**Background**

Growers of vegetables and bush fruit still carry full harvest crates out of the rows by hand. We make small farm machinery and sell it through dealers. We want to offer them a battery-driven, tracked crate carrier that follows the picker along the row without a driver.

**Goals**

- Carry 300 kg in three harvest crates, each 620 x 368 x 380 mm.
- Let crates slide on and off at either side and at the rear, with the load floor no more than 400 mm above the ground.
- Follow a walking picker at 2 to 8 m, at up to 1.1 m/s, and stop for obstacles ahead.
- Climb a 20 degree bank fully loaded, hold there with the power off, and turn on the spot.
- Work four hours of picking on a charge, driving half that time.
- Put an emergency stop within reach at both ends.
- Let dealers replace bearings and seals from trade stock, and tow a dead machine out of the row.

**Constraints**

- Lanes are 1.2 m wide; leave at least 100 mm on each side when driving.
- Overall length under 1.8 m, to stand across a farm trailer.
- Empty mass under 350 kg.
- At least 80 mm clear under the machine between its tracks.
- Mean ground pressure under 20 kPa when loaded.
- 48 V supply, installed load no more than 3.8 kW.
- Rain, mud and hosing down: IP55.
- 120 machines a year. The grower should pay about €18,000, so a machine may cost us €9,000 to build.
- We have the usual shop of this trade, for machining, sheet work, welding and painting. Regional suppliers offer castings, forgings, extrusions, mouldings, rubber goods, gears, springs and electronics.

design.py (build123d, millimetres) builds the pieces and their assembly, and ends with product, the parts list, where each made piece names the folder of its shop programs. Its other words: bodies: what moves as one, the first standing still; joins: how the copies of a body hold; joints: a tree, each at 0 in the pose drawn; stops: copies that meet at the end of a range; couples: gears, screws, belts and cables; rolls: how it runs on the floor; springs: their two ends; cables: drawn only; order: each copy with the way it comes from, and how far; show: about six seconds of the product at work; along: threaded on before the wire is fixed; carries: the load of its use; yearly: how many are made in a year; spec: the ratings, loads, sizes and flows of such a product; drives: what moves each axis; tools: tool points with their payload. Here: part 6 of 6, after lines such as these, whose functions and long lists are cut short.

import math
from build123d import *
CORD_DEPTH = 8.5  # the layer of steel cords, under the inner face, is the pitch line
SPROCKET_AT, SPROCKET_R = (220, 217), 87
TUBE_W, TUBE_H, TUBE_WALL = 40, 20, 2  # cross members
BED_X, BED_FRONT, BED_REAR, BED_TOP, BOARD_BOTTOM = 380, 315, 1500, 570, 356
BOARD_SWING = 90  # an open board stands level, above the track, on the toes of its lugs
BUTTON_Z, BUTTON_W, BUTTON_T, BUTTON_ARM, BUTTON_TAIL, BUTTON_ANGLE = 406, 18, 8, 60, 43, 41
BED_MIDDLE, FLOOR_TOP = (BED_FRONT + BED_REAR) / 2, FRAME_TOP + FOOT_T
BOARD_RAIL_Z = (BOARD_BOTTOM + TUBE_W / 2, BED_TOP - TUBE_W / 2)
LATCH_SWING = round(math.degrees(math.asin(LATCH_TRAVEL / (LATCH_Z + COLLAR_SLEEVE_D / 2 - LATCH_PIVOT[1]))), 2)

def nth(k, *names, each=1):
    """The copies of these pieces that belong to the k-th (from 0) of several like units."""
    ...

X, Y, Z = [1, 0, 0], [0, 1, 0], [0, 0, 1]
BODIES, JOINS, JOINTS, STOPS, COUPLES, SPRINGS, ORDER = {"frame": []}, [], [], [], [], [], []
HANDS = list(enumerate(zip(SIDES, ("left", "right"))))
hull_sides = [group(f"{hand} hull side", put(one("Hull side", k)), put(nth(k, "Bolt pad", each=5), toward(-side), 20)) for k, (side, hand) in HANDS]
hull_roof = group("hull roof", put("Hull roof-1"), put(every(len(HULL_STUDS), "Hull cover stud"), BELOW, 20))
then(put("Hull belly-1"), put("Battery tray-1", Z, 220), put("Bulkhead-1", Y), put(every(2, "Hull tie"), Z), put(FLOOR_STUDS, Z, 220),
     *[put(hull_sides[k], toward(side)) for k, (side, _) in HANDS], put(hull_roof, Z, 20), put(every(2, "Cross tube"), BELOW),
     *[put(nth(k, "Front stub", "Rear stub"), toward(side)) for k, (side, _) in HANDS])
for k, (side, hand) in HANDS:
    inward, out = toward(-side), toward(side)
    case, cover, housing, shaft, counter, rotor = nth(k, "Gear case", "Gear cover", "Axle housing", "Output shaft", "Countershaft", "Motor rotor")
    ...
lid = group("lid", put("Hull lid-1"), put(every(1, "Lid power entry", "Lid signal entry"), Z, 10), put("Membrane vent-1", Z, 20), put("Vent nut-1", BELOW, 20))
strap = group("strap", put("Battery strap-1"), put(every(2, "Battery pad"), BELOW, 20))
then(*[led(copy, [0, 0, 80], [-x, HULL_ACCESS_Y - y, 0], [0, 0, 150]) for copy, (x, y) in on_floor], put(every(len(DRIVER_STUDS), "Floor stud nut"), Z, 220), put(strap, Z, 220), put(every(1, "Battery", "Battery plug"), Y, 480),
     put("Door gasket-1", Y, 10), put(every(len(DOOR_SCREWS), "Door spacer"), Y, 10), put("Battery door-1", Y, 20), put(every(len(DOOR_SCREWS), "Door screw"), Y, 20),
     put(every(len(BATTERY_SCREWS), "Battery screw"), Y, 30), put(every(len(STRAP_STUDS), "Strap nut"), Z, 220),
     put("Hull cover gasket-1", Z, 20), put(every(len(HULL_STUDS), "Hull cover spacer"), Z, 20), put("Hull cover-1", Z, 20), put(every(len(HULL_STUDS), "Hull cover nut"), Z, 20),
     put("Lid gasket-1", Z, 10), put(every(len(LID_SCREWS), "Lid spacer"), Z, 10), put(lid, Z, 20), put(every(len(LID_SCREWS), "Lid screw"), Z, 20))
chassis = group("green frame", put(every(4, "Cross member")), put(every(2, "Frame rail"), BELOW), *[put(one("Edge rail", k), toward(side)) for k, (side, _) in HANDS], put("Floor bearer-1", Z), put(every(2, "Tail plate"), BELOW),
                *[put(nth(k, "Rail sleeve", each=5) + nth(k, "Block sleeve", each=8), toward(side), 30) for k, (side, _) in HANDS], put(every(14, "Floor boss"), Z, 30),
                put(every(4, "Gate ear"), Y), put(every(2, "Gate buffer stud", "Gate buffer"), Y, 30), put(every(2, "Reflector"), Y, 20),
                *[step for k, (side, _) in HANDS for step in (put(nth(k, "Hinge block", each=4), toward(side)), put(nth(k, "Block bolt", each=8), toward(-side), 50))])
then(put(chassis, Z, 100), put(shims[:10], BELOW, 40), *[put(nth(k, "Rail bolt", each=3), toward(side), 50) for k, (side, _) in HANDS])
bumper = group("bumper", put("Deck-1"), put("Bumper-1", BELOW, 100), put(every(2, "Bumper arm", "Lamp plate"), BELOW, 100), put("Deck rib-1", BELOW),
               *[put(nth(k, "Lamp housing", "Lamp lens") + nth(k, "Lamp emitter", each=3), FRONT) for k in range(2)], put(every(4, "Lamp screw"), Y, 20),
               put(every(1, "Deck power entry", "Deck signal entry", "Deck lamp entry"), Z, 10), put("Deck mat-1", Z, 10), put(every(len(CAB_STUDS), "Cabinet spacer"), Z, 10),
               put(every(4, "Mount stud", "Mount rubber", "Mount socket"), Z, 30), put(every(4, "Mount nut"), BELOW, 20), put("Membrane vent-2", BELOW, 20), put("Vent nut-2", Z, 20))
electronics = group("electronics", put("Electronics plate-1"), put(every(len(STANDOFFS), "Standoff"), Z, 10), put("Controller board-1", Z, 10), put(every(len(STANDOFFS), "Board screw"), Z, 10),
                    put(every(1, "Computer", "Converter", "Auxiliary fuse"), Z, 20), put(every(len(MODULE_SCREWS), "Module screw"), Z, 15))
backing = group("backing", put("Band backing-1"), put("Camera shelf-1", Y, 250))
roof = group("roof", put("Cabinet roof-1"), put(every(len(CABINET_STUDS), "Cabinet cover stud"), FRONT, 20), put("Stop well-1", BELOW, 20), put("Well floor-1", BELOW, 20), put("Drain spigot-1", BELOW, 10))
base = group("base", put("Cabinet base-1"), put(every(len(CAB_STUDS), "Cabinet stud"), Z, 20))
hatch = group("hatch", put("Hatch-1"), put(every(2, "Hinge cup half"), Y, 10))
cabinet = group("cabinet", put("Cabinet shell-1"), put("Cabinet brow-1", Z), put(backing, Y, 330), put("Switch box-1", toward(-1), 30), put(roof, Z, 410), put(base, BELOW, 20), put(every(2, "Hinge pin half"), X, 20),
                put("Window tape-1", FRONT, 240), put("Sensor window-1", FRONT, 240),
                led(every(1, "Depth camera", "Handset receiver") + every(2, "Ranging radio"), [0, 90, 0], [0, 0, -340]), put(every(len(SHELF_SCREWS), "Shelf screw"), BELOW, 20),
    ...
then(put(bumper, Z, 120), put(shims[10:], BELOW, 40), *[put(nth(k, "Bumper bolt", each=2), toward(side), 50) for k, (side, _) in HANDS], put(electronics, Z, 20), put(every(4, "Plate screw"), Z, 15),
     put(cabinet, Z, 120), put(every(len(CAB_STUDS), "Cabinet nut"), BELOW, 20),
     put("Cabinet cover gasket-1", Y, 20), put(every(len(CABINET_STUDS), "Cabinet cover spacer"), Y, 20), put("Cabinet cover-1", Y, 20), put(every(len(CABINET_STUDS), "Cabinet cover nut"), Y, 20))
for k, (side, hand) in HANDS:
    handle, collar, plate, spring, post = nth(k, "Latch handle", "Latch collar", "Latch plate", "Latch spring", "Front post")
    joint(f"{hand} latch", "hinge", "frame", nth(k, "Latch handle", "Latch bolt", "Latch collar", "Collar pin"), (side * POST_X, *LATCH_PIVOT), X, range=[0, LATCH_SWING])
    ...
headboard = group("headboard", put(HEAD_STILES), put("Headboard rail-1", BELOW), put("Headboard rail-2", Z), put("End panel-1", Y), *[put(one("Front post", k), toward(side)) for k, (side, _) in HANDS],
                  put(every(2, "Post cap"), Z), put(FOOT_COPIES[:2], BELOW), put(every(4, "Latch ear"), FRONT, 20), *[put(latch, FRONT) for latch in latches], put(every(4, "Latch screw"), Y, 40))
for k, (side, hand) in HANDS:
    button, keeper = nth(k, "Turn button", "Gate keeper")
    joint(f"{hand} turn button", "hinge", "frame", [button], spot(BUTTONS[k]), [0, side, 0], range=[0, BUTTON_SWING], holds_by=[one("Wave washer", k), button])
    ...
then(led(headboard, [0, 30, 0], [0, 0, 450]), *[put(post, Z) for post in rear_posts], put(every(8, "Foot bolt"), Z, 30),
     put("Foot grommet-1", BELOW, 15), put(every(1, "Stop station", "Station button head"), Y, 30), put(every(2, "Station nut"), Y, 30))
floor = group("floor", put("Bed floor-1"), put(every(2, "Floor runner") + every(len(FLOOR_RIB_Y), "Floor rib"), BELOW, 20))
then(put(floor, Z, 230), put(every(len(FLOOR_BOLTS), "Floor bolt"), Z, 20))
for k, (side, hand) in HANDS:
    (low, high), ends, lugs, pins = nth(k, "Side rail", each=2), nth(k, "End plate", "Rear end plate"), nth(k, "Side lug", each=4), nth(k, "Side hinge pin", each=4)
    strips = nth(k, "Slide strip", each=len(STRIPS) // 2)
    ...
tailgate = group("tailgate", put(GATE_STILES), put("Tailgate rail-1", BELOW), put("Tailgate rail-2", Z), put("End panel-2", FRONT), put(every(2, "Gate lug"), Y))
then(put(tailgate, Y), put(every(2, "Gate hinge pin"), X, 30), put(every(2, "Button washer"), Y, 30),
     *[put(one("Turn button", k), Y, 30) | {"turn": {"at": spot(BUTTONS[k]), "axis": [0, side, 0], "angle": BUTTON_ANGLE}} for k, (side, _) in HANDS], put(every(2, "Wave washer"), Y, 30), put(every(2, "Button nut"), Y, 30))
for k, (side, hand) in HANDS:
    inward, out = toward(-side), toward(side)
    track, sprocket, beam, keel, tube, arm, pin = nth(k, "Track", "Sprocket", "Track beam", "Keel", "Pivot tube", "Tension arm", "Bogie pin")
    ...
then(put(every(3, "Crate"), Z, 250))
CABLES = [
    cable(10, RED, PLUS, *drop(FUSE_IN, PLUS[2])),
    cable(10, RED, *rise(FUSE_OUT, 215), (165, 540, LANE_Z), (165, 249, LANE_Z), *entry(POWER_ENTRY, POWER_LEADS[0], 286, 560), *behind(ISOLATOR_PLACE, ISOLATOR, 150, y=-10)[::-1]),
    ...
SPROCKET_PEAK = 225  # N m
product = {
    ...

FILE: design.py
    # 3.8 N m at 43 A, and 6.6 at the driver's limit of 75 A, through 40.1 to 1 at 85 %; 1.1 m/s. Fully loaded (610 kg), a sprocket needs 29 N m on the level, 114 to turn on the spot, 125 to climb 20 degrees,
    # and 200 for a tight turn there. Its brake holds 160 N m, and parking on 20 degrees takes 98.
    "drives": [{"joint": f"{hand} sprocket", "by": nth(k, "Motor stator", "Motor rotor"), "rated": 129, "peak": SPROCKET_PEAK, "speed": 672, "brake": True} for k, (_, hand) in HANDS],
    "tools": [{"on": "Bed floor-1", "at": [0, BED_MIDDLE, FLOOR_TOP], "payload_kg": 300}],
    "carries": [{"on": ["Bed floor-1"], "newtons": 2950}],
    # 48 V, 50 Ah battery, 150 A peak: plug, fuse 125 A, isolator, contactor 150 A and driver (2 x 45 A, 2 x 75 A peak), all in 25 mm2. Behind the isolator, a 15 A fuse feeds the converter (2.5 mm2).
    # 24 V, 8 A from the converter: computer 0.6 A and controller board 3.2 A. 5 V, 1 A and 3.3 V are made on the board; the driver feeds Hall sensors and encoders with 5 V.
    # Motors: three orange 6 mm2 phases each from the driver, with a grey lead for Hall sensors and winding thermistor, and one for the encoder, to its sockets. Driver and computer are the two ends of the board's CAN bus, and each terminates it.
    # Contactor coil (0.25 A), each brake (0.85 A) and the lamps (0.75 A) have a transistor of the board, which is off while the processor is in reset, and a black two-core lead. Each kind of lead has its own kind of plug.
    # Two yellow four-core leads put one contact of each stop button in series with the coil, and the other with the brakes. The rear button's lead runs inside its post and the right frame rail.
    # Five sonars (24 V, analogue, fired in turn), three radios (5 V, serial) and the reset button have grey leads to the board; the camera has USB to the computer; each antenna has coax to its radio.
    # The charging socket (10 A) lies across the converter's input, so the same fuse guards it; the charger's plug bridges its two pilot poles, which blocks driving.
    # The picker's beacon, the handset and the charger are delivered with the machine
    # A dead machine is towed by its eyes, on a rigid bar that is hitched before the sprocket bolts come out.
    # There is no fan: the heat of driver and motors goes into the hull's floor and walls, and the driver cuts back when a winding is hot. The entries grip the leads; the ties that bundle them aren't drawn
    "cables": CABLES,
    "order": ORDER,
    "show": [{"light": True, "seconds": 0.5}, {"move": {"roll": round(2 * math.tau * (SPROCKET_R + CORD_DEPTH)), "left sprocket": 720, "right sprocket": 720}, "seconds": 3},
             {"move": {"left latch": LATCH_SWING, "left turn button": BUTTON_ANGLE, "right turn button": BUTTON_ANGLE}, "seconds": 0.5}, {"move": {"left board": BOARD_SWING, "tailgate": 180}, "seconds": 2}],
    "spec": {"grams": 280000, "volts": 48, "watts": 3800, "ip": 55, "run_hours": 4,
             "loads": [{"on": "Tailgate rail-2", "newtons": 1000, "way": Y, "at": [0, BED_REAR - TUBE_H, BOARD_RAIL_Z[1]]}, {"joint": "left sprocket", "newton_metres": SPROCKET_PEAK}]},
}
